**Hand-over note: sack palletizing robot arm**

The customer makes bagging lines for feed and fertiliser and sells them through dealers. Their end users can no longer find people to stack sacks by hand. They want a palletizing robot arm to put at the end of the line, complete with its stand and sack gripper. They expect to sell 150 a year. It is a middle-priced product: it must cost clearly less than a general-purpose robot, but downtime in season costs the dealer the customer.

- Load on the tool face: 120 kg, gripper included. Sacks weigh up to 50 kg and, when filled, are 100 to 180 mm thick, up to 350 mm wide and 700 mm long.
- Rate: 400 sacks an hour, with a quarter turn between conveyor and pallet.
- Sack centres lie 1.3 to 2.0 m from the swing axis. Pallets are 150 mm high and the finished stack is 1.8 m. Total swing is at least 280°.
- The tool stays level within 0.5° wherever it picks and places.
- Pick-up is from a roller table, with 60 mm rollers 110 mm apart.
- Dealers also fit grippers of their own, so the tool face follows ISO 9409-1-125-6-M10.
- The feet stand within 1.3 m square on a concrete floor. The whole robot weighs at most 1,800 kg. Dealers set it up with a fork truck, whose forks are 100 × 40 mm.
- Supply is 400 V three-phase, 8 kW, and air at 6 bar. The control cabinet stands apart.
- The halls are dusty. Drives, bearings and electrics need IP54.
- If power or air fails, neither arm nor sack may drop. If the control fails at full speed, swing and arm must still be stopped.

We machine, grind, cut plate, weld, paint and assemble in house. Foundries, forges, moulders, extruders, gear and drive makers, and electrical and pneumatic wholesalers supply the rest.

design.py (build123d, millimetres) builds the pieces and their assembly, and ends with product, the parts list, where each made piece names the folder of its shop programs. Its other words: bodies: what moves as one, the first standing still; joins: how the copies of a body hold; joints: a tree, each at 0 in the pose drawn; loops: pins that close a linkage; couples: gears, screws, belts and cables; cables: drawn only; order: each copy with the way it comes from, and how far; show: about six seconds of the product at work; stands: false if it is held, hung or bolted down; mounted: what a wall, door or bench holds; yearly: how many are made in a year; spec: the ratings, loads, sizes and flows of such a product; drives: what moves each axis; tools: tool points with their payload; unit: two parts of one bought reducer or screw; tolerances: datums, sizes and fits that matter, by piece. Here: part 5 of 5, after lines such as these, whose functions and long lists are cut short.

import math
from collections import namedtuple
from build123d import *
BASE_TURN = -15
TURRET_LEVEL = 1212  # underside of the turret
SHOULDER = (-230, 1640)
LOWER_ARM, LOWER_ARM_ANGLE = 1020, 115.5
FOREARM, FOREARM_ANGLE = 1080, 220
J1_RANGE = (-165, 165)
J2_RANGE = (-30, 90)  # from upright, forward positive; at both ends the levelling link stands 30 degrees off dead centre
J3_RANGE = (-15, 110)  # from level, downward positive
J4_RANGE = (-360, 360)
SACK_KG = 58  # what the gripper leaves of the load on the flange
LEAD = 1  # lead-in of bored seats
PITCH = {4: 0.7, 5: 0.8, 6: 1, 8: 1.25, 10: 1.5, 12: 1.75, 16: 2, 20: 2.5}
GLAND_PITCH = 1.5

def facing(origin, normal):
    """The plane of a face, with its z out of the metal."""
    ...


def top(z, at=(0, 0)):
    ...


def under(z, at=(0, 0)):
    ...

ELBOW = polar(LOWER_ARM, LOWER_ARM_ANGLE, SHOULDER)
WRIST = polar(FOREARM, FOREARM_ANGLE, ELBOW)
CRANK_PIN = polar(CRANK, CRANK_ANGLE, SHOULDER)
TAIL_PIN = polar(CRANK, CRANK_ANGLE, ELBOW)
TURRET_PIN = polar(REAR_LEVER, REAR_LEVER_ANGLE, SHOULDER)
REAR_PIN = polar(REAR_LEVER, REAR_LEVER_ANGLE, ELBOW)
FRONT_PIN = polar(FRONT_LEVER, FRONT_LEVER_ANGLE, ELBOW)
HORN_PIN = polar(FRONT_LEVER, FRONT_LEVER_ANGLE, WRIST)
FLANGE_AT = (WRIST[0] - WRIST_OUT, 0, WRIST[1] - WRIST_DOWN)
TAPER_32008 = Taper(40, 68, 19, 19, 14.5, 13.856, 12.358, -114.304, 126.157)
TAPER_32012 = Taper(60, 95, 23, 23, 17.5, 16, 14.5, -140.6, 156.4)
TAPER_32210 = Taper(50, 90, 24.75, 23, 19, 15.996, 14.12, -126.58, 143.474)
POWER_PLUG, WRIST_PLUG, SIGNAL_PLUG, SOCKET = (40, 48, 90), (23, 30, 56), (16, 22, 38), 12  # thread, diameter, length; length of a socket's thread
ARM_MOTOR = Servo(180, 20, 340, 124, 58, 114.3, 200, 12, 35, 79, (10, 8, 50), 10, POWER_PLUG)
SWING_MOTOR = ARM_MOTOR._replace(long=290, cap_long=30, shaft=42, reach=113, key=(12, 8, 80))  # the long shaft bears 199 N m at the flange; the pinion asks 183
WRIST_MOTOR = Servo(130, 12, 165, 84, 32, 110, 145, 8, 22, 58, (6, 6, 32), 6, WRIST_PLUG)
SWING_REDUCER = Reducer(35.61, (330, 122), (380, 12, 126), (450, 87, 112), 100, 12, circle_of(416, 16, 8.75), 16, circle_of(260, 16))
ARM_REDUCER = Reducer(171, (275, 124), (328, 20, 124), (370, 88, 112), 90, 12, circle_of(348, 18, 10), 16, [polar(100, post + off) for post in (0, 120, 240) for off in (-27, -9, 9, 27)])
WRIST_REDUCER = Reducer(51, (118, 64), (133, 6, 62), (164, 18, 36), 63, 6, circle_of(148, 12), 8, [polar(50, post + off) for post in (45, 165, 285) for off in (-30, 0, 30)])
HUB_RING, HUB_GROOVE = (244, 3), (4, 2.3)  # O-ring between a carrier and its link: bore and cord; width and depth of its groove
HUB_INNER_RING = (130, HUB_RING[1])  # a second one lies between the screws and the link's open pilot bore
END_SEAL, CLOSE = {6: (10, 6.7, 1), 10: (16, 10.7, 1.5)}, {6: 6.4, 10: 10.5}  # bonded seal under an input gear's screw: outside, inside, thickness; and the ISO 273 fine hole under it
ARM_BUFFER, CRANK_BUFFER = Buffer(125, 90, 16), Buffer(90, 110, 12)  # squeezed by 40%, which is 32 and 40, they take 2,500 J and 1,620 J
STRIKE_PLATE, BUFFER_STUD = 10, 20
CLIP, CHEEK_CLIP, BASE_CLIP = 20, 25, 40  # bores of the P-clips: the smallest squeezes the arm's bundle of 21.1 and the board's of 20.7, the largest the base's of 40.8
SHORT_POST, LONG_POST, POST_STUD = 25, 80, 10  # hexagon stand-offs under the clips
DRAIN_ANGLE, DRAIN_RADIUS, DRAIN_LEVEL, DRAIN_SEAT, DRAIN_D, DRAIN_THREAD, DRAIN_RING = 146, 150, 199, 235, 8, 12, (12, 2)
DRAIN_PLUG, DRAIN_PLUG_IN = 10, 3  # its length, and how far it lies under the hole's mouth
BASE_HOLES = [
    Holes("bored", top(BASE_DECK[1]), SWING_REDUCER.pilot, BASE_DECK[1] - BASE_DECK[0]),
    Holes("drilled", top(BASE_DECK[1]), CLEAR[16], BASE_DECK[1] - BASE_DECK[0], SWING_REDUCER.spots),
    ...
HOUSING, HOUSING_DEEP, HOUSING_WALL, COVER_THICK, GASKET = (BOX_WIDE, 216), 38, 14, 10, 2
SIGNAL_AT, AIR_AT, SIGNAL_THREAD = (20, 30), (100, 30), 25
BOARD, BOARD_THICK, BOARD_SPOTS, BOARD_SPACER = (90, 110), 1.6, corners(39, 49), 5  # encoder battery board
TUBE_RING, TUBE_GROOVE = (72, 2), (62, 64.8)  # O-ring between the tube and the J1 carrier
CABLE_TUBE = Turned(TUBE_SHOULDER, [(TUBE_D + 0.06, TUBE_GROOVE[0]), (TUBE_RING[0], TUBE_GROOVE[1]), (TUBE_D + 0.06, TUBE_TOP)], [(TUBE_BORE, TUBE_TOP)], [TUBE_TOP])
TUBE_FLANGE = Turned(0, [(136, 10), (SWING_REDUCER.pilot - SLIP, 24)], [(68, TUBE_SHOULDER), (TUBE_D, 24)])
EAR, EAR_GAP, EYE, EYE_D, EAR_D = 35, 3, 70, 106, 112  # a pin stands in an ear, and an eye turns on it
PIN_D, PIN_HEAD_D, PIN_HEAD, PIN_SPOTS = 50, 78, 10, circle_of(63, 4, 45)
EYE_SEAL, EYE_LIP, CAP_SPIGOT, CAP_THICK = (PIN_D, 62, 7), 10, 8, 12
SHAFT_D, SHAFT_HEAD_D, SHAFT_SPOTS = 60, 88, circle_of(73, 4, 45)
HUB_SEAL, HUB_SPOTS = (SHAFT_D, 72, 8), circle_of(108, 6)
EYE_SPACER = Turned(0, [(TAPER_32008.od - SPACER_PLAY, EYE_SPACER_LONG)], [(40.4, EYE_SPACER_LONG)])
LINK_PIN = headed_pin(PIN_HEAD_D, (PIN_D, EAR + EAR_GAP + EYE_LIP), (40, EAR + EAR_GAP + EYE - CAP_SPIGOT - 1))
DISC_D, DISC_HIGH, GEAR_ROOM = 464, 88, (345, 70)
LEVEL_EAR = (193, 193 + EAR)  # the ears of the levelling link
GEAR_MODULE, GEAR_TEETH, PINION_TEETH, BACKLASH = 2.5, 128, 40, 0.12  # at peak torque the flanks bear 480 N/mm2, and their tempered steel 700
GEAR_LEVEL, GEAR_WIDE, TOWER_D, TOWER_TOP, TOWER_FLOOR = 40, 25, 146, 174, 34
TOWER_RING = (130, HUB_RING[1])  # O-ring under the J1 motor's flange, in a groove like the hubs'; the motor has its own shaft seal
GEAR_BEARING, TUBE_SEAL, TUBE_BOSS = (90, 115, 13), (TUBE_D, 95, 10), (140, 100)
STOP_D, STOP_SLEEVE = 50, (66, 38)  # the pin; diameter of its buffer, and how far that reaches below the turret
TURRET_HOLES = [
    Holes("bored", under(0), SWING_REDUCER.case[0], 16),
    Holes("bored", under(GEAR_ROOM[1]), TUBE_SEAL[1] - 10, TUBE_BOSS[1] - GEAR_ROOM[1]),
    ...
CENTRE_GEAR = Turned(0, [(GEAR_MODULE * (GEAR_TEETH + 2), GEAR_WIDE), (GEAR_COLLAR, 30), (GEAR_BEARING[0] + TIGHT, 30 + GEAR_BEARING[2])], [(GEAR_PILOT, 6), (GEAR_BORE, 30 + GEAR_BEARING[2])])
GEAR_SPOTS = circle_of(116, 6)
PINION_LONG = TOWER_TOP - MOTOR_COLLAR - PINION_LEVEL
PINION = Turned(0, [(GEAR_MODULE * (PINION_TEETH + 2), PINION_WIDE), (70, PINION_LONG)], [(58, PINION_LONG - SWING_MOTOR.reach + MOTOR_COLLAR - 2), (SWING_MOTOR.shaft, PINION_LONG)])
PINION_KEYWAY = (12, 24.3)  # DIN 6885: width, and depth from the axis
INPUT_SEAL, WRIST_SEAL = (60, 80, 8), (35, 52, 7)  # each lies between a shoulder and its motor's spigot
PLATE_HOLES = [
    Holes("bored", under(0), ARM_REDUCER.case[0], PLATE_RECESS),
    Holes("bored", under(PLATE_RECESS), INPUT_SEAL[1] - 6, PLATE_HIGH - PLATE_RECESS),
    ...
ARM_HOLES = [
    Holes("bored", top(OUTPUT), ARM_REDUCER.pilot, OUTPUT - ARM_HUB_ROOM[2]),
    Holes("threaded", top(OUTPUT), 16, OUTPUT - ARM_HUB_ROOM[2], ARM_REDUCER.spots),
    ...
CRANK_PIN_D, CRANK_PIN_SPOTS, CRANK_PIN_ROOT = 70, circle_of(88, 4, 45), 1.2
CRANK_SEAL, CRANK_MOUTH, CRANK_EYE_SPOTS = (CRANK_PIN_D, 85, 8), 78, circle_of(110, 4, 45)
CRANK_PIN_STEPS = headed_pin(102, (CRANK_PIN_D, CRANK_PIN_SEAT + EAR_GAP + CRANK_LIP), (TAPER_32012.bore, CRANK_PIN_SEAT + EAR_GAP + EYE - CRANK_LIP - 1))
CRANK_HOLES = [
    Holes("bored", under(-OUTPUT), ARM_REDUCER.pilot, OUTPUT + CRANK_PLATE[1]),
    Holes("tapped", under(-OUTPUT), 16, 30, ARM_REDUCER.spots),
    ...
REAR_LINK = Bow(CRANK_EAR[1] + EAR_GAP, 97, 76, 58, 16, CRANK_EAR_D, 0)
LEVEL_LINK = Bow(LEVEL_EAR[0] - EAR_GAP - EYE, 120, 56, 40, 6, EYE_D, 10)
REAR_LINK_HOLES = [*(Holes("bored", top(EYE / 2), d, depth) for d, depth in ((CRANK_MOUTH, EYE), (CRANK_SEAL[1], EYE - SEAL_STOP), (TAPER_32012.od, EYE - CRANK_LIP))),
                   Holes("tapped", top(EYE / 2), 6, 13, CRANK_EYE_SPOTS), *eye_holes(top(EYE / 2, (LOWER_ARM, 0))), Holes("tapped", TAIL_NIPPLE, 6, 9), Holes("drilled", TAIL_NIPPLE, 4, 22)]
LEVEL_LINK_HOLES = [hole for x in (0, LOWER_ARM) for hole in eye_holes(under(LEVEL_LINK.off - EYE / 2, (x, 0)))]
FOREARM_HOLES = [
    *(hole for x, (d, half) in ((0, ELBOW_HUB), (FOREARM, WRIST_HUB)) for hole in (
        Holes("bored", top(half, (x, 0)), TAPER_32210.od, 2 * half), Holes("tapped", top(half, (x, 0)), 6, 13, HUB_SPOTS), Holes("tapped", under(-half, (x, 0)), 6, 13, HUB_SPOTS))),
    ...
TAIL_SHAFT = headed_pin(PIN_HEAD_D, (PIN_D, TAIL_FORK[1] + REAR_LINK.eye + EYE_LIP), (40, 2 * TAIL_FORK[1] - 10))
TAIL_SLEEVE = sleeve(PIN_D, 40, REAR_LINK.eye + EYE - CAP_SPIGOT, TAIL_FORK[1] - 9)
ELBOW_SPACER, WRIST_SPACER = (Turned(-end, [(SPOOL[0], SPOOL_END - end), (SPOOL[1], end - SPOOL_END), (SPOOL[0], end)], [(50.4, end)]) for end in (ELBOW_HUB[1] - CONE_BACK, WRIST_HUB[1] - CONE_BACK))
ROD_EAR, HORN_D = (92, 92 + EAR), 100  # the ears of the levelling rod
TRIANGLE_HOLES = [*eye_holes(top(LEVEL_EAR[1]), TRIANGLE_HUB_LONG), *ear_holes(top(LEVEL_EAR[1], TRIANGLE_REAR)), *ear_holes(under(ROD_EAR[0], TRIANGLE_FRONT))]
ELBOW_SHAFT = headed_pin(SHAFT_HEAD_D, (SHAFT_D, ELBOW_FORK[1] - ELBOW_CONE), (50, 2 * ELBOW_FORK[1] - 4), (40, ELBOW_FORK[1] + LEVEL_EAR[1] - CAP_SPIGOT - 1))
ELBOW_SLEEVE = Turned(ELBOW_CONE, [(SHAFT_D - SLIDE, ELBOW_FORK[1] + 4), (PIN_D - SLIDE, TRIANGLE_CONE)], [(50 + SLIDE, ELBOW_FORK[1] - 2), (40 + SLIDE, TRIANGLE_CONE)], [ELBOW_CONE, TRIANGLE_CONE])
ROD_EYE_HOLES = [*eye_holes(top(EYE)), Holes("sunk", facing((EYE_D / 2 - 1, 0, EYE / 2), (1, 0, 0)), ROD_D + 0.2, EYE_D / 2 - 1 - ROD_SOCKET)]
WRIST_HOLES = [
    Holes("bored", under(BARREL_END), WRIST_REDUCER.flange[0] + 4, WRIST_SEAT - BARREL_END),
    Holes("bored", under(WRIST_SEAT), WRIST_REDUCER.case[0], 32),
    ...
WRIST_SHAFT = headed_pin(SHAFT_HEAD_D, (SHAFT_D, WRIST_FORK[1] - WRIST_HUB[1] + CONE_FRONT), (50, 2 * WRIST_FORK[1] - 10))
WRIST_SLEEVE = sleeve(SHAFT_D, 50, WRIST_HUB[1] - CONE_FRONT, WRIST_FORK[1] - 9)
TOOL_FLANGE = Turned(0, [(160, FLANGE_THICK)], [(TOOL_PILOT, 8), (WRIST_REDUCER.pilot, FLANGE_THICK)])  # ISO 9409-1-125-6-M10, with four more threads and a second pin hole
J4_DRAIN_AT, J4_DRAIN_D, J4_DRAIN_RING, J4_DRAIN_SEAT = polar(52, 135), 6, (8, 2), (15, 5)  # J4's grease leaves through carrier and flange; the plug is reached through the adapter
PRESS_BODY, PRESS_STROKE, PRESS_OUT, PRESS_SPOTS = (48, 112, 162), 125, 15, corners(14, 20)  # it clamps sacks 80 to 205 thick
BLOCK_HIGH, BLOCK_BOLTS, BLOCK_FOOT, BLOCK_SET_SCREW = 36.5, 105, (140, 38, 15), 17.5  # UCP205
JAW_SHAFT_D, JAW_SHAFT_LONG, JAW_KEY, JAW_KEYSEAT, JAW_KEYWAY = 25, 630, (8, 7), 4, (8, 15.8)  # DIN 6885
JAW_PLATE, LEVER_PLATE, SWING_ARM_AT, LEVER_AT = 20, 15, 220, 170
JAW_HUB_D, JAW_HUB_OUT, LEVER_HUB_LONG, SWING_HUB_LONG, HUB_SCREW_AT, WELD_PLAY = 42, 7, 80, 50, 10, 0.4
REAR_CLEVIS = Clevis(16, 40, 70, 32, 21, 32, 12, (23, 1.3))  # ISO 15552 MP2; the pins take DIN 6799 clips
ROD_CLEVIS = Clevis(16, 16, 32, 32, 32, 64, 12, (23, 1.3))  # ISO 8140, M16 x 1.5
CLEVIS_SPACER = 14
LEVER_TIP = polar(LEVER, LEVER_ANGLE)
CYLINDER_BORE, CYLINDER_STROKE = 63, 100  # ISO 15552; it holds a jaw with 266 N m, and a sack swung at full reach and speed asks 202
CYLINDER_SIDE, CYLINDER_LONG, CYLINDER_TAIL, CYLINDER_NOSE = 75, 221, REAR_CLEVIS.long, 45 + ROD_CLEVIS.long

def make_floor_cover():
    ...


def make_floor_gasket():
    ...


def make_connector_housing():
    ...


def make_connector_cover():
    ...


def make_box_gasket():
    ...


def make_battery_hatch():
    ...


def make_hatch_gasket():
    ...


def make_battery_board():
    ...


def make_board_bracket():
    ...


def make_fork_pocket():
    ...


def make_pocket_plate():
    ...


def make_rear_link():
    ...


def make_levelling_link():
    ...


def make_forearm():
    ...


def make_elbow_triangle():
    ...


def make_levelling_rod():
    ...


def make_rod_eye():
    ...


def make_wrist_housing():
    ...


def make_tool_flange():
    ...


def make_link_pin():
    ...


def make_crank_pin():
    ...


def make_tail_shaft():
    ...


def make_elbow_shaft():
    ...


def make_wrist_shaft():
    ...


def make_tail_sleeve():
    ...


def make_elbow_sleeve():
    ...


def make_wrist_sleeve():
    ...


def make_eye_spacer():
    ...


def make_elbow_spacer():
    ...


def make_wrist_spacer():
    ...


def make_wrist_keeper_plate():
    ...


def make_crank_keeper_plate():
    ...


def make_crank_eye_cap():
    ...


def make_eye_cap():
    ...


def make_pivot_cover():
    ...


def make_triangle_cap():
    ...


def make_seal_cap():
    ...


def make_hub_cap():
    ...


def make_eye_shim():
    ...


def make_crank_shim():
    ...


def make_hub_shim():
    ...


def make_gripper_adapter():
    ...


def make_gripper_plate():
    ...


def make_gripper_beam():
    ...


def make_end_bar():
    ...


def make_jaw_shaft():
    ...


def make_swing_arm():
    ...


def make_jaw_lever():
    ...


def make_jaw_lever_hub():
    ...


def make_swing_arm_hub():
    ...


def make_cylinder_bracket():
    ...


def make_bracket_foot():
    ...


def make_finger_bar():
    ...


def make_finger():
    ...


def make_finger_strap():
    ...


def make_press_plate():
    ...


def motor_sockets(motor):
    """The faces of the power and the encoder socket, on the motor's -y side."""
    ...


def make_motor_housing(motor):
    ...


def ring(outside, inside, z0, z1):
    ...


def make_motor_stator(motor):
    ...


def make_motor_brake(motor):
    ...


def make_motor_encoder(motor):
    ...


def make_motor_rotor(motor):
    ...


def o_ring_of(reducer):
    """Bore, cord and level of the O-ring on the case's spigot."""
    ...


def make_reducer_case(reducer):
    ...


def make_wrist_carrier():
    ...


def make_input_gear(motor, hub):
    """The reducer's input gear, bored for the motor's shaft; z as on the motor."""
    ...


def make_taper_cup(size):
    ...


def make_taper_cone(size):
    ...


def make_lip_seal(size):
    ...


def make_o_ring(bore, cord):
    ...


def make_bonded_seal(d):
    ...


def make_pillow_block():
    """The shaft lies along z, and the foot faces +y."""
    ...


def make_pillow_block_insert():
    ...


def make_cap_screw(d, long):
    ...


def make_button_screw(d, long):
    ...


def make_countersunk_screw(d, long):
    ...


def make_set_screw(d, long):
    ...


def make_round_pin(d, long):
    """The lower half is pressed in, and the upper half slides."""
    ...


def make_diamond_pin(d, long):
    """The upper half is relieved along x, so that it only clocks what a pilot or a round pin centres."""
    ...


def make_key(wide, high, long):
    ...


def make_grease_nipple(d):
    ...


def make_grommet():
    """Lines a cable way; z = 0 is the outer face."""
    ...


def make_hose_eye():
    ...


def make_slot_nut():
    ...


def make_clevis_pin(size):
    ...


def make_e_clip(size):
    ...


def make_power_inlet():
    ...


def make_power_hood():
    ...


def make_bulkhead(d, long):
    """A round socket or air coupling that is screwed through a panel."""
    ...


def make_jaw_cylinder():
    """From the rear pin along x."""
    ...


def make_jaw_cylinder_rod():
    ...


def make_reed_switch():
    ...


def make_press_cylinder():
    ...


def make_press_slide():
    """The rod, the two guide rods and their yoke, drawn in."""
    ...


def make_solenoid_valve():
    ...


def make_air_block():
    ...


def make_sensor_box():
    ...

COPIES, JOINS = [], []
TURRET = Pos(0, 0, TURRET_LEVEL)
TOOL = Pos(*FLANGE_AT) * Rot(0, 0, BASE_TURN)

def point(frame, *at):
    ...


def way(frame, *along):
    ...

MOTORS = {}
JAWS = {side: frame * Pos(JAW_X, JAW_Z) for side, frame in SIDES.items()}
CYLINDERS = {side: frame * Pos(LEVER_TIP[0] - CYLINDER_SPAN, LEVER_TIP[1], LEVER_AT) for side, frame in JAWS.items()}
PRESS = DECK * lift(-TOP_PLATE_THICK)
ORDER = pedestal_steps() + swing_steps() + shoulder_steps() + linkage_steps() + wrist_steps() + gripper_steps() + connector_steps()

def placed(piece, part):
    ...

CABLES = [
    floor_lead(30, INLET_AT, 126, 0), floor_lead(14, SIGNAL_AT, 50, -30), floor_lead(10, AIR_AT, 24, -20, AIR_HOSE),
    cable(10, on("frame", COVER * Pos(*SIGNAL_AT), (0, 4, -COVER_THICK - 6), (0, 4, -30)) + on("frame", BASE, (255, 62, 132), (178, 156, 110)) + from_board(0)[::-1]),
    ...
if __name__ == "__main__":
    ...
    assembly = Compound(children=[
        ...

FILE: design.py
        *placed("Thread lock button screw M10x40", make_button_screw(10, 40)),  # Thread lock button screw M10x40
        *placed("Cap screw M12x40", make_cap_screw(12, 40)),  # Cap screw M12x40
        *placed("Pocket plate", make_pocket_plate()),  # Pocket plate
        *placed("Fork pocket", make_fork_pocket()),  # Fork pocket
        *placed("Cap screw M12x35", make_cap_screw(12, 35)),  # Cap screw M12x35
        *placed("Forearm", make_forearm()),  # Forearm
        *placed("Hub bearing outer ring", make_taper_cup(TAPER_32210)),  # Hub bearing outer ring
        *placed("Hub bearing inner ring", make_taper_cone(TAPER_32210)),  # Hub bearing inner ring
        *placed("Hub shim", make_hub_shim()),  # Hub shim
        *placed("Hub cap", make_hub_cap()),  # Hub cap
        *placed("Hub seal", make_lip_seal(HUB_SEAL)),  # Hub seal
        *placed("Cap screw M6x16", make_cap_screw(6, 16)),  # Cap screw M6x16
        *placed("Elbow spacer", make_elbow_spacer()),  # Elbow spacer
        *placed("Wrist spacer", make_wrist_spacer()),  # Wrist spacer
        *placed("Grease nipple M6", make_grease_nipple(6)),  # Grease nipple M6
        *placed("Grommet", make_grommet()),  # Grommet
        *placed("Elbow shaft", make_elbow_shaft()),  # Elbow shaft
        *placed("Thread lock screw M6x16", make_cap_screw(6, 16)),  # Thread lock screw M6x16
        *placed("Elbow sleeve", make_elbow_sleeve()),  # Elbow sleeve
        *placed("Elbow triangle", make_elbow_triangle()),  # Elbow triangle
        *placed("Eye seal", make_lip_seal(EYE_SEAL)),  # Eye seal
        *placed("Eye bearing outer ring", make_taper_cup(TAPER_32008)),  # Eye bearing outer ring
        *placed("Eye bearing inner ring", make_taper_cone(TAPER_32008)),  # Eye bearing inner ring
        *placed("Eye spacer", make_eye_spacer()),  # Eye spacer
        *placed("Eye shim", make_eye_shim()),  # Eye shim
        *placed("Triangle cap", make_triangle_cap()),  # Triangle cap
        *placed("Levelling link", make_levelling_link()),  # Levelling link
        *placed("Link pin", make_link_pin()),  # Link pin
        *placed("Eye cap", make_eye_cap()),  # Eye cap
        *placed("Rear link", make_rear_link()),  # Rear link
        *placed("Seal cap", make_seal_cap()),  # Seal cap
        *placed("Crank pin", make_crank_pin()),  # Crank pin
        *placed("Crank seal", make_lip_seal(CRANK_SEAL)),  # Crank seal
        *placed("Crank bearing outer ring", make_taper_cup(TAPER_32012)),  # Crank bearing outer ring
        *placed("Crank bearing inner ring", make_taper_cone(TAPER_32012)),  # Crank bearing inner ring
        *placed("Crank keeper plate", make_crank_keeper_plate()),  # Crank keeper plate
        *placed("Crank shim", make_crank_shim()),  # Crank shim
        *placed("Crank eye cap", make_crank_eye_cap()),  # Crank eye cap
        *placed("Tail shaft", make_tail_shaft()),  # Tail shaft
        *placed("Tail sleeve", make_tail_sleeve()),  # Tail sleeve
        *placed("Pivot cover", make_pivot_cover()),  # Pivot cover
        *placed("J4 reducer case", make_reducer_case(WRIST_REDUCER)),  # J4 reducer case
        *placed("J4 reducer carrier", make_wrist_carrier()),  # J4 reducer carrier
        *placed("Wrist housing", make_wrist_housing()),  # Wrist housing
        *placed("Wrist seal", make_lip_seal(WRIST_SEAL)),  # Wrist seal
        *placed("J4 O-ring", make_o_ring(*o_ring_of(WRIST_REDUCER)[:2])),  # J4 O-ring
        *placed("Cap screw M6x30", make_cap_screw(6, 30)),  # Cap screw M6x30
        *placed("Tool flange", make_tool_flange()),  # Tool flange
        *placed("J4 drain O-ring", make_o_ring(*J4_DRAIN_RING)),  # J4 drain O-ring
        *placed("Diamond pin 8x16", make_diamond_pin(8, 16)),  # Diamond pin 8x16
        *placed("Cap screw M10x30", make_cap_screw(10, 30)),  # Cap screw M10x30
        *placed("Wrist motor housing", make_motor_housing(WRIST_MOTOR)),  # Wrist motor housing
        *placed("Wrist motor stator", make_motor_stator(WRIST_MOTOR)),  # Wrist motor stator
        *placed("Wrist motor brake", make_motor_brake(WRIST_MOTOR)),  # Wrist motor brake
        *placed("Wrist motor encoder", make_motor_encoder(WRIST_MOTOR)),  # Wrist motor encoder
        *placed("Wrist motor rotor", make_motor_rotor(WRIST_MOTOR)),  # Wrist motor rotor
        *placed("Key 6x6x32", make_key(6, 6, 32)),  # Key 6x6x32
        *placed("J4 reducer input gear", make_input_gear(WRIST_MOTOR, WRIST_SEAL[0])),  # J4 reducer input gear
        *placed("Bonded seal M6", make_bonded_seal(WRIST_MOTOR.end_screw)),  # Bonded seal M6
        *placed("Thread lock screw M6x40", make_cap_screw(6, 40)),  # Thread lock screw M6x40
        *placed("Cap screw M8x25", make_cap_screw(8, 25)),  # Cap screw M8x25
        *placed("Wrist shaft", make_wrist_shaft()),  # Wrist shaft
        *placed("Wrist sleeve", make_wrist_sleeve()),  # Wrist sleeve
        *placed("Wrist keeper plate", make_wrist_keeper_plate()),  # Wrist keeper plate
        *placed("Levelling rod", make_levelling_rod()),  # Levelling rod
        *placed("Rod eye", make_rod_eye()),  # Rod eye
        *placed("Hose eye", make_hose_eye()),  # Hose eye
        *placed("Finger bar", make_finger_bar()),  # Finger bar
        *placed("Finger", make_finger()),  # Finger
        *placed("Finger strap", make_finger_strap()),  # Finger strap
        *placed("Jaw shaft", make_jaw_shaft()),  # Jaw shaft
        *placed("Key 8x7x80", make_key(*JAW_KEY, LEVER_HUB_LONG)),  # Key 8x7x80
        *placed("Key 8x7x50", make_key(*JAW_KEY, SWING_HUB_LONG)),  # Key 8x7x50
        *placed("Jaw lever", make_jaw_lever()),  # Jaw lever
        *placed("Jaw lever hub", make_jaw_lever_hub()),  # Jaw lever hub
        *placed("Thread lock set screw M8x12", make_set_screw(8, 12)),  # Thread lock set screw M8x12
        *placed("Swing arm", make_swing_arm()),  # Swing arm
        *placed("Swing arm hub", make_swing_arm_hub()),  # Swing arm hub
        *placed("Pillow block", make_pillow_block()),  # Pillow block
        *placed("Pillow block insert", make_pillow_block_insert()),  # Pillow block insert
        *placed("Set screw M6x6", make_set_screw(6, 6)),  # Set screw M6x6
        *placed("Washer M10", ring(20, 10.5, 0, 2)),  # Washer M10
        *placed("Cap screw M10x35", make_cap_screw(10, 35)),  # Cap screw M10x35
        *placed("Slot nut", make_slot_nut()),  # Slot nut
        *placed("Cylinder bracket", make_cylinder_bracket()),  # Cylinder bracket
        *placed("Bracket foot", make_bracket_foot()),  # Bracket foot
        *placed("Thread lock screw M8x20", make_cap_screw(8, 20)),  # Thread lock screw M8x20
        *placed("Jaw cylinder", make_jaw_cylinder()),  # Jaw cylinder
        *placed("Jaw cylinder rod", make_jaw_cylinder_rod()),  # Jaw cylinder rod
        *placed("Reed switch", make_reed_switch()),  # Reed switch
        *placed("Clevis spacer", ring(25, REAR_CLEVIS.pin + 0.2, 0, CLEVIS_SPACER)),  # Clevis spacer
        *placed("Rear clevis pin 16", make_clevis_pin(REAR_CLEVIS)),  # Rear clevis pin 16
        *placed("Clevis pin 16", make_clevis_pin(ROD_CLEVIS)),  # Clevis pin 16
        *placed("E-clip 12", make_e_clip(ROD_CLEVIS)),  # E-clip 12
        *placed("Gripper plate", make_gripper_plate()),  # Gripper plate
        *placed("Gripper beam", make_gripper_beam()),  # Gripper beam
        *placed("End bar", make_end_bar()),  # End bar
        *placed("Cap screw M8x50", make_cap_screw(8, 50)),  # Cap screw M8x50
        *placed("Press cylinder", make_press_cylinder()),  # Press cylinder
        *placed("Press slide", make_press_slide()),  # Press slide
        *placed("Countersunk screw M8x30", make_countersunk_screw(8, 30)),  # Countersunk screw M8x30
        *placed("Solenoid valve", make_solenoid_valve()),  # Solenoid valve
        *placed("Sensor box", make_sensor_box()),  # Sensor box
        *placed("Air block", make_air_block()),  # Air block
        *placed("Cap screw M4x30", make_cap_screw(4, 30)),  # Cap screw M4x30
        *placed("Diamond pin 10x20", make_diamond_pin(10, 20)),  # Diamond pin 10x20
        *placed("Round pin 10x20", make_round_pin(10, 20)),  # Round pin 10x20
        *placed("Washer M12", ring(24, 13, 0, 2.5)),  # Washer M12
        *placed("Gripper adapter", make_gripper_adapter()),  # Gripper adapter
        *placed("Press plate", make_press_plate()),  # Press plate
        *placed("Thread lock button screw M8x12", make_button_screw(8, 12)),  # Thread lock button screw M8x12
        *placed("Battery hatch", make_battery_hatch()),  # Battery hatch
        *placed("Board bracket", make_board_bracket()),  # Board bracket
        *placed("Board spacer", ring(8, 4.3, 0, BOARD_SPACER)),  # Board spacer
        *placed("Battery board", make_battery_board()),  # Battery board
        *placed("Box gasket", make_box_gasket()),  # Box gasket
        *placed("Connector housing", make_connector_housing()),  # Connector housing
        *placed("Connector cover", make_connector_cover()),  # Connector cover
        *placed("Cap screw M6x45", make_cap_screw(6, 45)),  # Cap screw M6x45
        *placed("Cap screw M6x25", make_cap_screw(6, 25)),  # Cap screw M6x25
        *placed("Power inlet", make_power_inlet()),  # Power inlet
        *placed("Power hood", make_power_hood()),  # Power hood
        *placed("Signal socket", make_bulkhead(SIGNAL_THREAD, 50)),  # Signal socket
        *placed("Air coupling", make_bulkhead(16, 24)),  # Air coupling
        *placed("Hatch gasket", make_hatch_gasket()),  # Hatch gasket
        *placed("Floor gasket", make_floor_gasket()),  # Floor gasket
        *placed("Floor cover", make_floor_cover()),  # Floor cover
    ])

ORANGE, BLACK, RED = "#f29a2e paint", "#1d1f22 paint", "#b8303c paint"
IRON, S235, S355, C45, ALLOY, ALUMINIUM, STAINLESS = "ductile iron", "mild steel S235", "structural steel S355", "steel C45", "alloy steel 42CrMo4", "aluminium 6061-T6", "stainless steel 304"
MADE = {
    (S235, BLACK): ["Pedestal top", "Pedestal leg", "Pedestal rail", "Pedestal foot", "Pedestal gusset", "Fork pocket", "Pocket plate", "Window cover", "Outlet cover", "Floor cover"],
    (IRON, ORANGE): ["Base", "Turret", "Lower arm", "Crank", "Rear link", "Levelling link", "Forearm", "Elbow triangle", "Wrist housing", "Motor plate"],
    ("aluminium A356", ORANGE): ["Connector housing"],
    (ALUMINIUM, BLACK): ["Connector cover", "Battery hatch"],
    (ALUMINIUM, ORANGE): ["Pivot cover"],
    (S355, RED): ["Swing arm", "Swing arm hub"],
    (ALUMINIUM, "anodised aluminium"): ["Gripper adapter", "Gripper plate", "End bar"],
    ("aluminium 6063-T6", "anodised aluminium"): ["Gripper beam"],
    (S355, ORANGE): ["Levelling rod", "Rod eye"],
    (S355, "bright steel"): ["Cable tube", "Tube flange"],
    (S355, "ground steel"): ["Eye shim", "Hub shim", "Crank shim"],
    (S355, "zinc steel"): ["Jaw lever", "Jaw lever hub", "Cylinder bracket", "Bracket foot"],
    (S235, "zinc steel"): ["Board bracket"],
    (C45, ORANGE): ["Triangle cap", "Seal cap", "Hub cap", "Crank eye cap"],
    (C45, "#b4b2b4 paint"): ["Eye cap"],
    (C45, "bright steel"): ["Eye spacer", "Elbow spacer", "Wrist spacer", "Keeper plate", "Wrist keeper plate", "Crank keeper plate", "Jaw shaft"],
    (C45, "blackened steel"): ["Tool flange", "Stop pin"],
    (ALLOY, "#7a7e83 paint"): ["Link pin", "Crank pin", "Tail shaft", "Elbow shaft", "Wrist shaft"],
    (ALLOY, "bright steel"): ["Tail sleeve", "Elbow sleeve", "Wrist sleeve", "Centre gear", "Swing pinion"],
    (STAINLESS, "stainless steel"): ["Finger bar", "Finger", "Finger strap", "Press plate"],
    ("rubber NBR", "black rubber"): ["Box gasket", "Hatch gasket", "Floor gasket"],
    ("FR4", "green plastic"): ["Battery board"]}


def thread(face, d, deep, spots=((0, 0),), male=False, pitch=None):
    """The threads of a bought piece, from a face into the metal, or out of it if deep is negative."""
    return [{"male": male, "d": d, "pitch": pitch or PITCH[d], "from": point(face.location, *spot, 0), "to": point(face.location, *spot, -deep)} for spot in spots]


def bought(name, material, finish, grams, threads=None):
    return {"bought": name, "material": material, "finish": finish, "grams": grams, **({"threads": threads} if threads else {})}


def motor_pieces(piece, name, size, kg):
    sockets = [t for face, plug in zip(motor_sockets(size), (size.plug, SIGNAL_PLUG)) for t in thread(face, plug[0], -SOCKET, male=True, pitch=1)]
    return {f"{piece} housing": bought(name, "aluminium", BLACK, 200 * kg, sockets), f"{piece} stator": bought(name, "electrical steel and copper", "copper", 400 * kg),
            f"{piece} rotor": bought(name, "steel", "bright steel", 270 * kg, thread(under(-size.reach), size.end_screw, 22)),
            f"{piece} brake": bought(name, "steel", "zinc steel", 120 * kg), f"{piece} encoder": bought(name, "plastic", "black plastic", 10 * kg)}


def bearing_pieces(piece, name, outer, inner):
    return {f"{piece} {part} ring": bought(name, "bearing steel 100Cr6", "ground steel", grams) for part, grams in (("outer", outer), ("inner", inner))}


def seal_piece(size, grams):
    return bought("rotary shaft seal {} x {} x {}, type A, nbr".format(*size), "rubber", "black rubber", grams)


J1_UNIT = "hollow cycloidal reducer of the RV-320C type, 35.61 to 1, 3136 N m, with main bearings for 20580 N m"
ARM_UNIT = "cycloidal reducer of the RV-450E type, 171 to 1, 4410 N m, peak 11025 N m, with main bearings for 8820 N m"
J4_UNIT = "cycloidal reducer of size 42, 51 to 1, 412 N m, peak 1029 N m, with main bearings for 1660 N m"
JAW_CYLINDER = "ISO 15552 air cylinder 63 x 100, cushioned, with clevises, two reed switches, and a pilot-operated check valve with flow control in each port, 1870 N at 6 bar"
PRESS_CYLINDER = "guided air cylinder 32 x 125, magnetic piston with reed switch, pilot-operated check valves, 482 N at 6 bar"
PILLOW_BLOCK = "pillow block ball bearing unit, size 205, shaft 25"
POWER_CONNECTOR = "modular heavy-duty connector 24B, keyed, 500 V, ten 70 A and twenty 16 A contacts and the earth contact of its frame, with locking levers"
STANDARD = {"Cap screw": "ISO4762", "Thread lock screw": "ISO4762", "Button screw": "ISO7380", "Countersunk screw": "ISO10642", "Set screw": "ISO4026", "Washer": "ISO7089",
            "Thread lock button screw": "ISO7380", "Thread lock set screw": "ISO4026", "Earth screw": "ISO4762", "Lock nut": "ISO7040"}
PIECES = {
    **{name: {"folder": name.lower().replace(" ", "_"), "material": material, "finish": finish} for (material, finish), names in MADE.items() for name in names},
    **{copy.piece: {"bought": f"{STANDARD[kind]} {size}"} for copy in COPIES for kind, _, size in [copy.piece.rpartition(" ")] if kind in STANDARD},
    **motor_pieces("Swing motor", "AC servo motor 400 V 4.4 kW, 28 N m, peak 71 N m, top speed 3000 rpm, shaft 42 x 113 with oil seal, with 24 V brake 48 N m, absolute encoder and thermal protector", SWING_MOTOR, 29),
    **motor_pieces("Arm motor", "AC servo motor 400 V 6 kW, 38 N m, peak 95 N m, top speed 3600 rpm, with 24 V brake 52 N m, absolute encoder and thermal protector", ARM_MOTOR, 36),
    **motor_pieces("Wrist motor", "AC servo motor 400 V 2 kW, 9.5 N m, peak 28 N m, top speed 3000 rpm, with 24 V brake 12 N m, absolute encoder and thermal protector", WRIST_MOTOR, 10),
    "J1 reducer case": bought(J1_UNIT, "steel", ORANGE, 30000),
    "J1 reducer carrier": bought(J1_UNIT, "steel", "ground steel", 45000, thread(under(0), 16, 30, SWING_REDUCER.spots)),
    "J1 reducer input sleeve": bought(J1_UNIT, "steel", "ground steel", 5000, thread(top(SWING_REDUCER.flange[2] + GEAR_LEVEL), 8, 18, GEAR_SPOTS)),
    "Arm reducer case": bought(ARM_UNIT, "steel", "blackened steel", 23000),
    "Arm reducer carrier": bought(ARM_UNIT, "steel", "ground steel", 42000),
    "Arm reducer input gear": bought(ARM_UNIT, "steel", "ground steel", 1400),
    "J4 reducer case": bought(J4_UNIT, "steel", "blackened steel", 2200),
    "J4 reducer carrier": bought(J4_UNIT, "steel", "ground steel", 4000, thread(under(0), WRIST_REDUCER.screw, 20, WRIST_REDUCER.spots)),
    "J4 reducer input gear": bought(J4_UNIT, "steel", "ground steel", 350),
    **{name: {"bought": "ORING {}x{}".format(*o_ring_of(reducer))} for name, reducer in (("J1 O-ring", SWING_REDUCER), ("Arm O-ring", ARM_REDUCER), ("J4 O-ring", WRIST_REDUCER))},
    **{f"{name} O-ring": {"bought": "ORING {}x{}".format(*size)} for name, size in (("Tube", TUBE_RING), ("Hub", HUB_RING), ("Hub inner", HUB_INNER_RING), ("J1 motor", TOWER_RING), ("J1 drain", DRAIN_RING), ("J4 drain", J4_DRAIN_RING))},
    **{f"Bonded seal M{d}": bought("bonded seal M{0}, {2} x {1} x {3}, nitrile".format(d, *END_SEAL[d]), "steel", "zinc steel", grams) for d, grams in ((6, 0.3), (10, 1))},
    **bearing_pieces("Eye bearing", "taper roller bearing 32008, 40 x 68 x 19", 89, 181),
    **bearing_pieces("Crank bearing", "taper roller bearing 32012, 60 x 95 x 23", 195, 395),
    **bearing_pieces("Hub bearing", "taper roller bearing 32210, 50 x 90 x 24.75", 201, 409),
    **bearing_pieces("Gear bearing", "deep groove ball bearing 61818, 90 x 115 x 13", 130, 150),
    "Eye seal": seal_piece(EYE_SEAL, 18), "Hub seal": seal_piece(HUB_SEAL, 22), "Crank seal": seal_piece(CRANK_SEAL, 32),
    "Drive seal": seal_piece(INPUT_SEAL, 38), "Wrist seal": seal_piece(WRIST_SEAL, 17), "Tube seal": seal_piece(TUBE_SEAL, 55),
    **{"Key {}x{}x{}".format(*size): bought("round-ended feather key {} x {} x {}".format(*size), C45, "bright steel", grams)
       for size, grams in ((ARM_MOTOR.key, 30), (SWING_MOTOR.key, 58), (WRIST_MOTOR.key, 9), ((*JAW_KEY, LEVER_HUB_LONG), 34), ((*JAW_KEY, SWING_HUB_LONG), 21))},
    **{f"Diamond pin {d}x{2 * d}": bought(f"diamond locating pin {d} x {2 * d}, hardened", "steel", "ground steel", grams) for d, grams in ((8, 6), (10, 11), (12, 19))},
    "Round pin 10x20": bought("round locating pin 10 x 20, hardened", "steel", "ground steel", 12),
    **{f"Grease nipple M{d}": bought(f"grease nipple M{d}, short thread, straight", "steel", "zinc steel", d - 2, thread(top(0), d, d - 2, male=True)) for d in (6, 8)},

    "Swing stop buffer": bought("polyurethane buffer sleeve 50 x 66 x 74", "polyurethane", "black rubber", 130),
    "Grease plug": bought("screw plug M8 with bonded seal, hexagon socket 4", "steel", "zinc steel", 7, thread(top(0), 8, 8, male=True)),
    "Drain plug": bought("taper screw plug DIN 906 M12x1.5, coated with thread sealant, hexagon socket 6", "steel", "zinc steel", 7, thread(top(0), DRAIN_THREAD, DRAIN_PLUG, male=True, pitch=GLAND_PITCH)),
    "Cable entry": bought("split cable entry gland for ten cables, with strain relief, IP54", "aluminium", "black plastic", 290),
    "Cable liner": bought("rubber edge grommet for a hole of 64", "rubber", "black rubber", 19), "Tube bushing": bought("push-in cable bushing for a hole of 68", "rubber", "black rubber", 20),
    **{f"Cable clip {d}": bought(f"P-clip {d} mm, rubber-lined steel, M6", "steel", "black rubber", grams) for d, grams in ((CHEEK_CLIP, 20), (BASE_CLIP, 31), (CLIP, 17))},
    **{f"Stand-off {long}": bought(f"hexagon stand-off M6 x {long}, male and female, steel", "steel", "zinc steel", grams, thread(top(0), 6, POST_STUD, male=True) + thread(top(long), 6, 13))
       for long, grams in ((SHORT_POST, 16), (LONG_POST, 54))},
    "Earth terminal": bought("crimp ring terminal M6, 4-6 mm2", "copper", "tin", 2),
    "Toothed lock washer M6": bought("toothed lock washer DIN 6797 A, 6.4 x 11 x 0.7", "spring steel", "zinc steel", 0.3),
    **{name: bought(f"stop buffer {size.d} x {size.high}, solid polyurethane 90 Shore A with steel strike plate, stud M{size.stud}", "polyurethane on steel", finish, grams, thread(top(0), size.stud, BUFFER_STUD, male=True))
       for name, size, finish, grams in (("Arm stop buffer", ARM_BUFFER, "#c9853a plastic", 2500), ("Crank stop buffer", CRANK_BUFFER, "#3b2d24 plastic", 1450))},
    "Grommet": bought("push-in cable grommet for a hole of 44", "rubber", "black rubber", 12),
    "Hose eye": bought("hose guide eye, stud M10, ring 26", "steel", "zinc steel", 80, thread(top(0), 10, 14, male=True)),
    **{name: bought(f"keyed {form} motor plug M{size[0]}, 630 V {amps} A, 4 power and 4 signal contacts", "zinc", "black plastic", grams, thread(under(0), size[0], SOCKET, pitch=1))
       for name, form, size, amps, grams in (("Motor plug", "straight", POWER_PLUG, 70, 420), ("Angled motor plug", "angled", POWER_PLUG, 70, 520), ("Wrist motor plug", "straight", WRIST_PLUG, 30, 130))},
    **{name: bought(f"keyed {form} encoder plug M16, 8 contacts", "zinc", "black plastic", grams, thread(under(0), SIGNAL_PLUG[0], SOCKET, pitch=1))
       for name, form, grams in (("Encoder plug", "straight", 40), ("Angled encoder plug", "angled", 55))},
    "Power inlet": bought(POWER_CONNECTOR, "aluminium", "#b9bcc0 paint", 320), "Power hood": bought(POWER_CONNECTOR, "aluminium", "#b9bcc0 paint", 520),
    "Signal socket": bought("keyed signal connector M25, 32 contacts, with its plug", "zinc", "black plastic", 140, thread(top(0), SIGNAL_THREAD, COVER_THICK + 6, male=True, pitch=GLAND_PITCH)),
    "Air coupling": bought("push-in bulkhead coupling M16 for 10 mm hose", "brass", "nickel", 45, thread(top(0), 16, COVER_THICK + 6, male=True, pitch=GLAND_PITCH)),
    "Board spacer": bought("spacer sleeve 4.3 x 8 x 5, aluminium", "aluminium", "aluminium", 0.5),
    "Slot nut": bought("T-slot nut for profile, slot 8, M8, slide-in, steel", "steel", "zinc steel", 12, thread(top(1.2), 8, 7.6)),
    "Pillow block": bought(PILLOW_BLOCK, "cast iron", "#8d9296 paint", 680),
    "Pillow block insert": bought(PILLOW_BLOCK, "bearing steel 100Cr6", "bright steel", 120, thread(facing((0, -16.8, BLOCK_SET_SCREW), (0, -1, 0)), 6, 4.3)),
    "Jaw cylinder": bought(JAW_CYLINDER, "aluminium", "anodised aluminium", 1400), "Jaw cylinder rod": bought(JAW_CYLINDER, "chromed steel C45", "chrome", 950),
    "Reed switch": bought(JAW_CYLINDER, "plastic", "black plastic", 5),
    "Press cylinder": bought(PRESS_CYLINDER, "aluminium", "anodised aluminium", 1750, thread(top(0), 8, 17, PRESS_SPOTS)),
    "Press slide": bought(PRESS_CYLINDER, "chromed steel C45", "chrome", 1450, thread(top(-PRESS_BODY[2] - 4), 8, 12, PRESS_SPOTS)),
    **{f"{piece} {size.pin}": bought(f"grooved clevis pin {size.pin} x {size.wide + 5}", "steel", "zinc steel", grams) for piece, size, grams in (("Rear clevis pin", REAR_CLEVIS, 125), ("Clevis pin", ROD_CLEVIS, 64))},
    **{f"E-clip {size.groove}": {"bought": f"DIN6799 {size.groove}"} for size in (REAR_CLEVIS, ROD_CLEVIS)},
    "Clevis spacer": bought("spacer ring 16.2 x 25 x 14, brass", "brass", "brass", 34),
    "Solenoid valve": bought("pneumatic solenoid valve 5/2, G1/4, 24 V DC, two coils, with push-in fittings", "aluminium", "aluminium", 320),
    "Air block": bought("pneumatic non-return valve G1/4 with pressure switch, 24 V DC, set to 5 bar, and push-in fittings", "aluminium", "aluminium", 170),
    "Sensor box": bought("sensor and valve distribution box, 24 V, ten M8 sockets", "plastic", "grey plastic", 165)}


# ================================================================ motion: each range is counted from the pose as drawn
def hinge(name, on, moves, at, axis=(0, -1, 0), span=None, pose=0, **more):
    at = list(at) if len(at) == 3 else [at[0], 0, at[1]]
    return {"name": name, "type": "hinge", "on": on, "moves": moves, "at": at, "axis": list(axis), **({"range": [end - pose for end in span]} if span else {}), **more}


def pivot(at, z):
    return [at[0], -z, at[1]]


J2_POSE, J3_POSE, UPRIGHT = LOWER_ARM_ANGLE - 90, FOREARM_ANGLE - 180, (0, 0, 1)
REAR_PLANE, LEVEL_PLANE, ROD_PLANE = REAR_LINK.eye + EYE / 2, LEVEL_LINK.eye + EYE / 2, ROD_EAR[1] + EAR_GAP + EYE / 2
# Buffers stand just past both ends of J1, J2 and J3, and of the angle between lower arm and forearm. J4 has only the controller's limits.
JOINTS = [
    hinge("J1", "frame", "turret", (0, 0, TURRET_LEVEL - 50), UPRIGHT, J1_RANGE, -BASE_TURN),
    hinge("J2", "turret", "lower arm", pivot(SHOULDER, 170), span=J2_RANGE, pose=J2_POSE, after={"J3": -18}),  # J2 and J3 limit each other: the controller keeps within ELBOW_RANGE
    hinge("J3", "turret", "crank", pivot(SHOULDER, -170), span=J3_RANGE, pose=J3_POSE, after={"J2": 22}),
    hinge("elbow", "lower arm", "forearm", ELBOW),
    hinge("crank pin", "crank", "rear link", pivot(CRANK_PIN, REAR_PLANE)),
    hinge("triangle pivot", "lower arm", "triangle", pivot(ELBOW, LEVEL_EAR[1] - EYE / 2)),
    hinge("turret pin", "turret", "levelling link", pivot(TURRET_PIN, LEVEL_PLANE)),
    hinge("wrist pivot", "forearm", "wrist", WRIST),
    hinge("rod pin", "triangle", "levelling rod", pivot(FRONT_PIN, ROD_PLANE)),
    hinge("J4", "wrist", "tool", point(TOOL, 0, 0, 55), UPRIGHT, J4_RANGE),
    hinge("J1 gear", "turret", "J1 gear", point(TURRET, 0, 0, GEAR_ROOM[1]), UPRIGHT),
    *(hinge(f"{axis} rotor", body, f"{axis} rotor", point(frame, 0, 0, 0), UPRIGHT if axis in ("J1", "J4") else (0, -1, 0)) for axis, (size, body, frame, parts) in MOTORS.items()),
    *(joint for side, jaw in JAWS.items() for joint in (
        hinge(f"{side} jaw", "tool", f"{side} jaw", point(jaw, 0, 0, 0), way(jaw, 0, 0, 1)),
        hinge(f"{side} cylinder", "tool", f"{side} cylinder", point(CYLINDERS[side], 0, 0, 0), way(jaw, 0, 0, 1)),
        {"name": f"{side} stroke", "type": "slide", "on": f"{side} cylinder", "moves": f"{side} rod", "at": point(CYLINDERS[side], CYLINDER_LONG, 0, 0), "axis": way(jaw, -1, 0, 0), "range": [0, CYLINDER_STROKE]})),
    {"name": "press", "type": "slide", "on": "tool", "moves": "press", "at": point(PRESS, 0, 0, -PRESS_BODY[2]), "axis": [0, 0, -1], "range": [-PRESS_OUT, PRESS_STROKE - PRESS_OUT]}]
LOOPS = [*({"between": bodies, "at": pivot(at, z), "axis": [0, -1, 0]} for bodies, at, z in (
             (["rear link", "forearm"], TAIL_PIN, REAR_PLANE), (["levelling link", "triangle"], REAR_PIN, LEVEL_PLANE), (["levelling rod", "wrist"], HORN_PIN, ROD_PLANE))),
         *({"between": [f"{side} rod", f"{side} jaw"], "at": point(jaw, *LEVER_TIP, LEVER_AT), "axis": way(jaw, 0, 0, 1)} for side, jaw in JAWS.items())]
SHUT, OPEN = {"near stroke": 0, "far stroke": 0, "press": 40}, {"near stroke": CYLINDER_STROKE, "far stroke": CYLINDER_STROKE, "press": -PRESS_OUT}


def held_seats(rows, *sizes, zones=()):
    """The seats of a casting are H7, and lie true to the first of them and to its face; each is named by a point on its wall.

    Their zones are 0.1, unless one is given for each size."""
    seats = sorted((row for row in rows if row.kind == "bored" and row.d in sizes), key=lambda row: sizes.index(row.d))
    walls = [point(row.face.location, row.d / 2, 0, LEAD - row.depth) for row in seats]
    floors = [point(row.face.location, row.d / 2 - 1, 0, -row.depth) for row in seats if row.d == TAPER_32008.od]
    return {"general": "ISO 2768-mK", "datums": [point(seats[0].face.location, seats[0].d / 2 + 3, 0, 0), walls[0]],
            "features": [{"at": at, "size": "H7", "position": dict(zip(sizes, zones)).get(row.d, 0.1), "ra": 1.6} for row, at in zip(seats, walls)] + [{"at": at, "place": 0.1} for at in floors]}


def held_rounds(piece, outside=(), inside=(), ends=()):
    """The fits of a turned piece, by the numbers of their steps, and the faces that count in a bearing stack."""
    fits = [(steps[k], size) for steps, numbers, size in ((piece.outside, outside, "js6"), (piece.inside, inside, "H7")) for k in numbers]
    return {"general": "ISO 2768-mK", "features": [{"at": [-d / 2, 0, z - (8 if z in piece.leads else 2)], "size": size, "ra": 0.8} for (d, z), size in fits]
            + [{"at": [piece.inside[0][0] / 2 + 2, 0, z], "place": 0.05} for z in ends]}


EYE_SEATS = (TAPER_32008.od, EYE_SEAL[1])
# The pinion is gauged from the end that seats on the shaft's shoulder, its bore, and the keyway's flank at the open mouth.
PINION_DATUMS = [[-SWING_MOTOR.shaft / 2 - 3, 0, PINION_LONG], [-SWING_MOTOR.shaft / 2, 0, PINION_LONG - 2], [PINION_KEYWAY[1] - 2, PINION_KEYWAY[0] / 2, PINION_LONG - 2]]
TOLERANCES = {
    "Base": held_seats(BASE_HOLES, SWING_REDUCER.pilot),
    "Turret": held_seats(TURRET_HOLES, SWING_REDUCER.case[0], ARM_REDUCER.case[0], GEAR_BEARING[1], TUBE_SEAL[1], SWING_MOTOR.spigot, PIN_D, STOP_D),
    "Motor plate": held_seats(PLATE_HOLES, ARM_REDUCER.case[0], ARM_MOTOR.spigot, INPUT_SEAL[1]),
    "Lower arm": held_seats(ARM_HOLES, ARM_REDUCER.pilot, SHAFT_D),
    "Crank": held_seats(CRANK_HOLES, ARM_REDUCER.pilot, CRANK_PIN_D),
    "Forearm": held_seats(FOREARM_HOLES, TAPER_32210.od, PIN_D, zones=(0.25, 0.15)),  # each hub's bearings share one bore; its zone tilts the flange by 0.1 degrees at most
    "Wrist housing": held_seats(WRIST_HOLES, WRIST_REDUCER.case[0], WRIST_MOTOR.spigot, WRIST_SEAL[1], SHAFT_D, PIN_D),
    "Elbow triangle": held_seats(TRIANGLE_HOLES, *EYE_SEATS, PIN_D),
    "Rear link": held_seats(REAR_LINK_HOLES, *EYE_SEATS, TAPER_32012.od, CRANK_SEAL[1]),
    **{name: held_seats(rows, *EYE_SEATS) for name, rows in (("Levelling link", LEVEL_LINK_HOLES), ("Rod eye", ROD_EYE_HOLES))},
    **{name: held_rounds(piece, outside=range(1, len(piece.outside)))  # js6 of the drawn sizes is about g6 of the bores
       for name, piece in (("Link pin", LINK_PIN), ("Crank pin", CRANK_PIN_STEPS), ("Tail shaft", TAIL_SHAFT), ("Elbow shaft", ELBOW_SHAFT), ("Wrist shaft", WRIST_SHAFT))},
    **{name: held_rounds(piece, ends=(piece.start, piece.outside[-1][1])) for name, piece in (("Eye spacer", EYE_SPACER), ("Elbow spacer", ELBOW_SPACER), ("Wrist spacer", WRIST_SPACER))},
    **{name: held_rounds(piece, outside=range(len(piece.outside)), inside=range(len(piece.inside)))
       for name, piece in (("Tail sleeve", TAIL_SLEEVE), ("Elbow sleeve", ELBOW_SLEEVE), ("Wrist sleeve", WRIST_SLEEVE))},
    "Cable tube": held_rounds(CABLE_TUBE, outside=(0, 2)),  # 0.02 to 0.07 tight in its flange
    "Tube flange": held_rounds(TUBE_FLANGE, outside=[1], inside=[1]),
    "Centre gear": held_rounds(CENTRE_GEAR, outside=[2], inside=[0]),
    "Swing pinion": {**held_rounds(PINION, inside=[1]), "datums": PINION_DATUMS},
    "Tool flange": held_rounds(TOOL_FLANGE, inside=(0, 1))}


product = {
    "name": "Four-axis bag palletizing robot arm, 120 kg, with pedestal and sack gripper",
    "yearly": 150,
    "pieces": PIECES,
    "bodies": {body: [copy.name for copy in COPIES if copy.body == body] for body in dict.fromkeys(copy.body for copy in COPIES)},
    "joins": JOINS,
    "joints": JOINTS,
    "loops": LOOPS,
    "couples": [
        {"follows": "J1 gear", "drive": "J1", "ratio": -SWING_REDUCER.ratio, "between": ["J1 reducer input sleeve-1", "J1 reducer carrier-1"], "unit": True},
        {"follows": "J1 rotor", "drive": "J1 gear", "ratio": -GEAR_TEETH / PINION_TEETH, "between": ["Swing pinion-1", "Centre gear-1"]},
        {"follows": "J2 rotor", "drive": "J2", "ratio": ARM_REDUCER.ratio, "between": ["Arm reducer input gear-1", "Arm reducer carrier-1"], "unit": True},
        {"follows": "J3 rotor", "drive": "J3", "ratio": ARM_REDUCER.ratio, "between": ["Arm reducer input gear-2", "Arm reducer carrier-2"], "unit": True},
        {"follows": "J4 rotor", "drive": "J4", "ratio": WRIST_REDUCER.ratio, "between": ["J4 reducer input gear-1", "J4 reducer carrier-1"], "unit": True}],
    # Weight and payload ask at most 3,910 N m of J2, with the lower arm level, and 2,100 N m of J3, with the forearm level.
    # The speeds are top speeds. The motors keep their rated torque up to 79 degrees a second on J1, 53 on J2 and J3 and 235 on J4, and their rated power above.
    "drives": [  # motor torque x ratio x 0.85, or the reducer's rating if that is less; a cylinder is rated at 0.7 to 0.75 of its push at 6 bar
        *({"joint": axis, "by": MOTORS[axis][3], "rated": rated, "peak": peak, "speed": speed, "brake": True}
          for axis, rated, peak, speed in (("J1", 2710, 6870, 130), ("J2", 4410, 11025, 125), ("J3", 4410, 11025, 125), ("J4", 410, 1020, 350))),
        *({"joint": f"{side} stroke", "by": [f"Jaw cylinder-{k}", f"Jaw cylinder rod-{k}"], "rated": 1310, "peak": 1870, "speed": 400} for k, side in enumerate(JAWS, 1)),
        {"joint": "press", "by": ["Press cylinder-1", "Press slide-1"], "rated": 360, "peak": 480, "speed": 300}],
    "tools": [{"on": "Tool flange-1", "at": list(FLANGE_AT), "payload_kg": SACK_KG}],  # the sack lies some 400 under this point
    # Rails, all from the cabinet, through the base's connectors:
    #   400 V three-phase from four servo drives: J1 17 A (41 A peak) on 4 x 4 mm2, J2 and J3 22 A (56 A peak) on 4 x 6 mm2, whose nine phases take nine of the ten 70 A contacts;
    #   J4 6 A (15 A peak, which gives the reducer's peak) on 4 x 1 mm2: with its earth, the brakes' eight cores and the thermal protectors' eight, it takes the twenty 16 A contacts;
    #   protective earth by the earth contact of the inlet's frame, which closes first, and 6 mm2 to the common earth point under the deck;
    #   the earth cores of J1, J2 and J3 leave their cables behind the inlet and end there too, each on a ring terminal and screw of its own;
    #   24 V, 4 A, for the four brakes: two cores in each motor cable, switched by its drive, and two more for the thermal protector; the cabinet's stop circuit takes away torque and brake supply;
    #   5 V, 0.8 A, and serial data for the four encoders, by way of the battery board, whose 3.6 V cell keeps their turn counts; all five of its plugs latch;
    #   24 V, 1 A, by the gripper cable to the sensor box: four valve coils from outputs, five reed switches and the pressure switch to inputs of their own; air at 6 bar by the 10 mm hose.
    # If the air fails, the check valves keep jaws and press shut, and the pressure switch stops the robot.
    "cables": CABLES,
    "order": ORDER,  # the harness is pulled in before the cable entry and the covers are screwed tight, and grease goes in last
    "show": [
        {"move": {"J2": 22, "J3": 14, **OPEN}, "seconds": 1},
        {"move": SHUT, "seconds": 0.5},
        {"move": {"J2": -14, "J3": -26}, "seconds": 1},
        {"move": {"J1": 85, "J4": 90, "J2": 5, "J3": -20}, "seconds": 1.3},
        {"move": {"J2": 30, "J3": 12}, "seconds": 0.9},
        {"move": OPEN, "seconds": 0.5},
        {"move": {"J2": 0, "J3": -15}, "seconds": 0.7},
        {"move": {"J1": 0, "J4": 0, "J3": 0, **SHUT, "press": 0}, "seconds": 1.1}],
    "tolerances": TOLERANCES,
    "stands": False,
    "mounted": [f"Pedestal foot-{k}" for k in (1, 2, 3, 4)],  # the twelve floor anchors and the fence that guards the open linkage belong to the site
    # IP54 holds for base, motors, gears and bearings; the cable ways of the two arms are open
    "spec": {"grams": 1447000, "volts": 400, "watts": 8000, "ip": 54, "mates": [["Tool flange-1", "PCD 125"]]}}  # the mass is an estimate: arm 1035 kg, with pedestal 350 and gripper 62
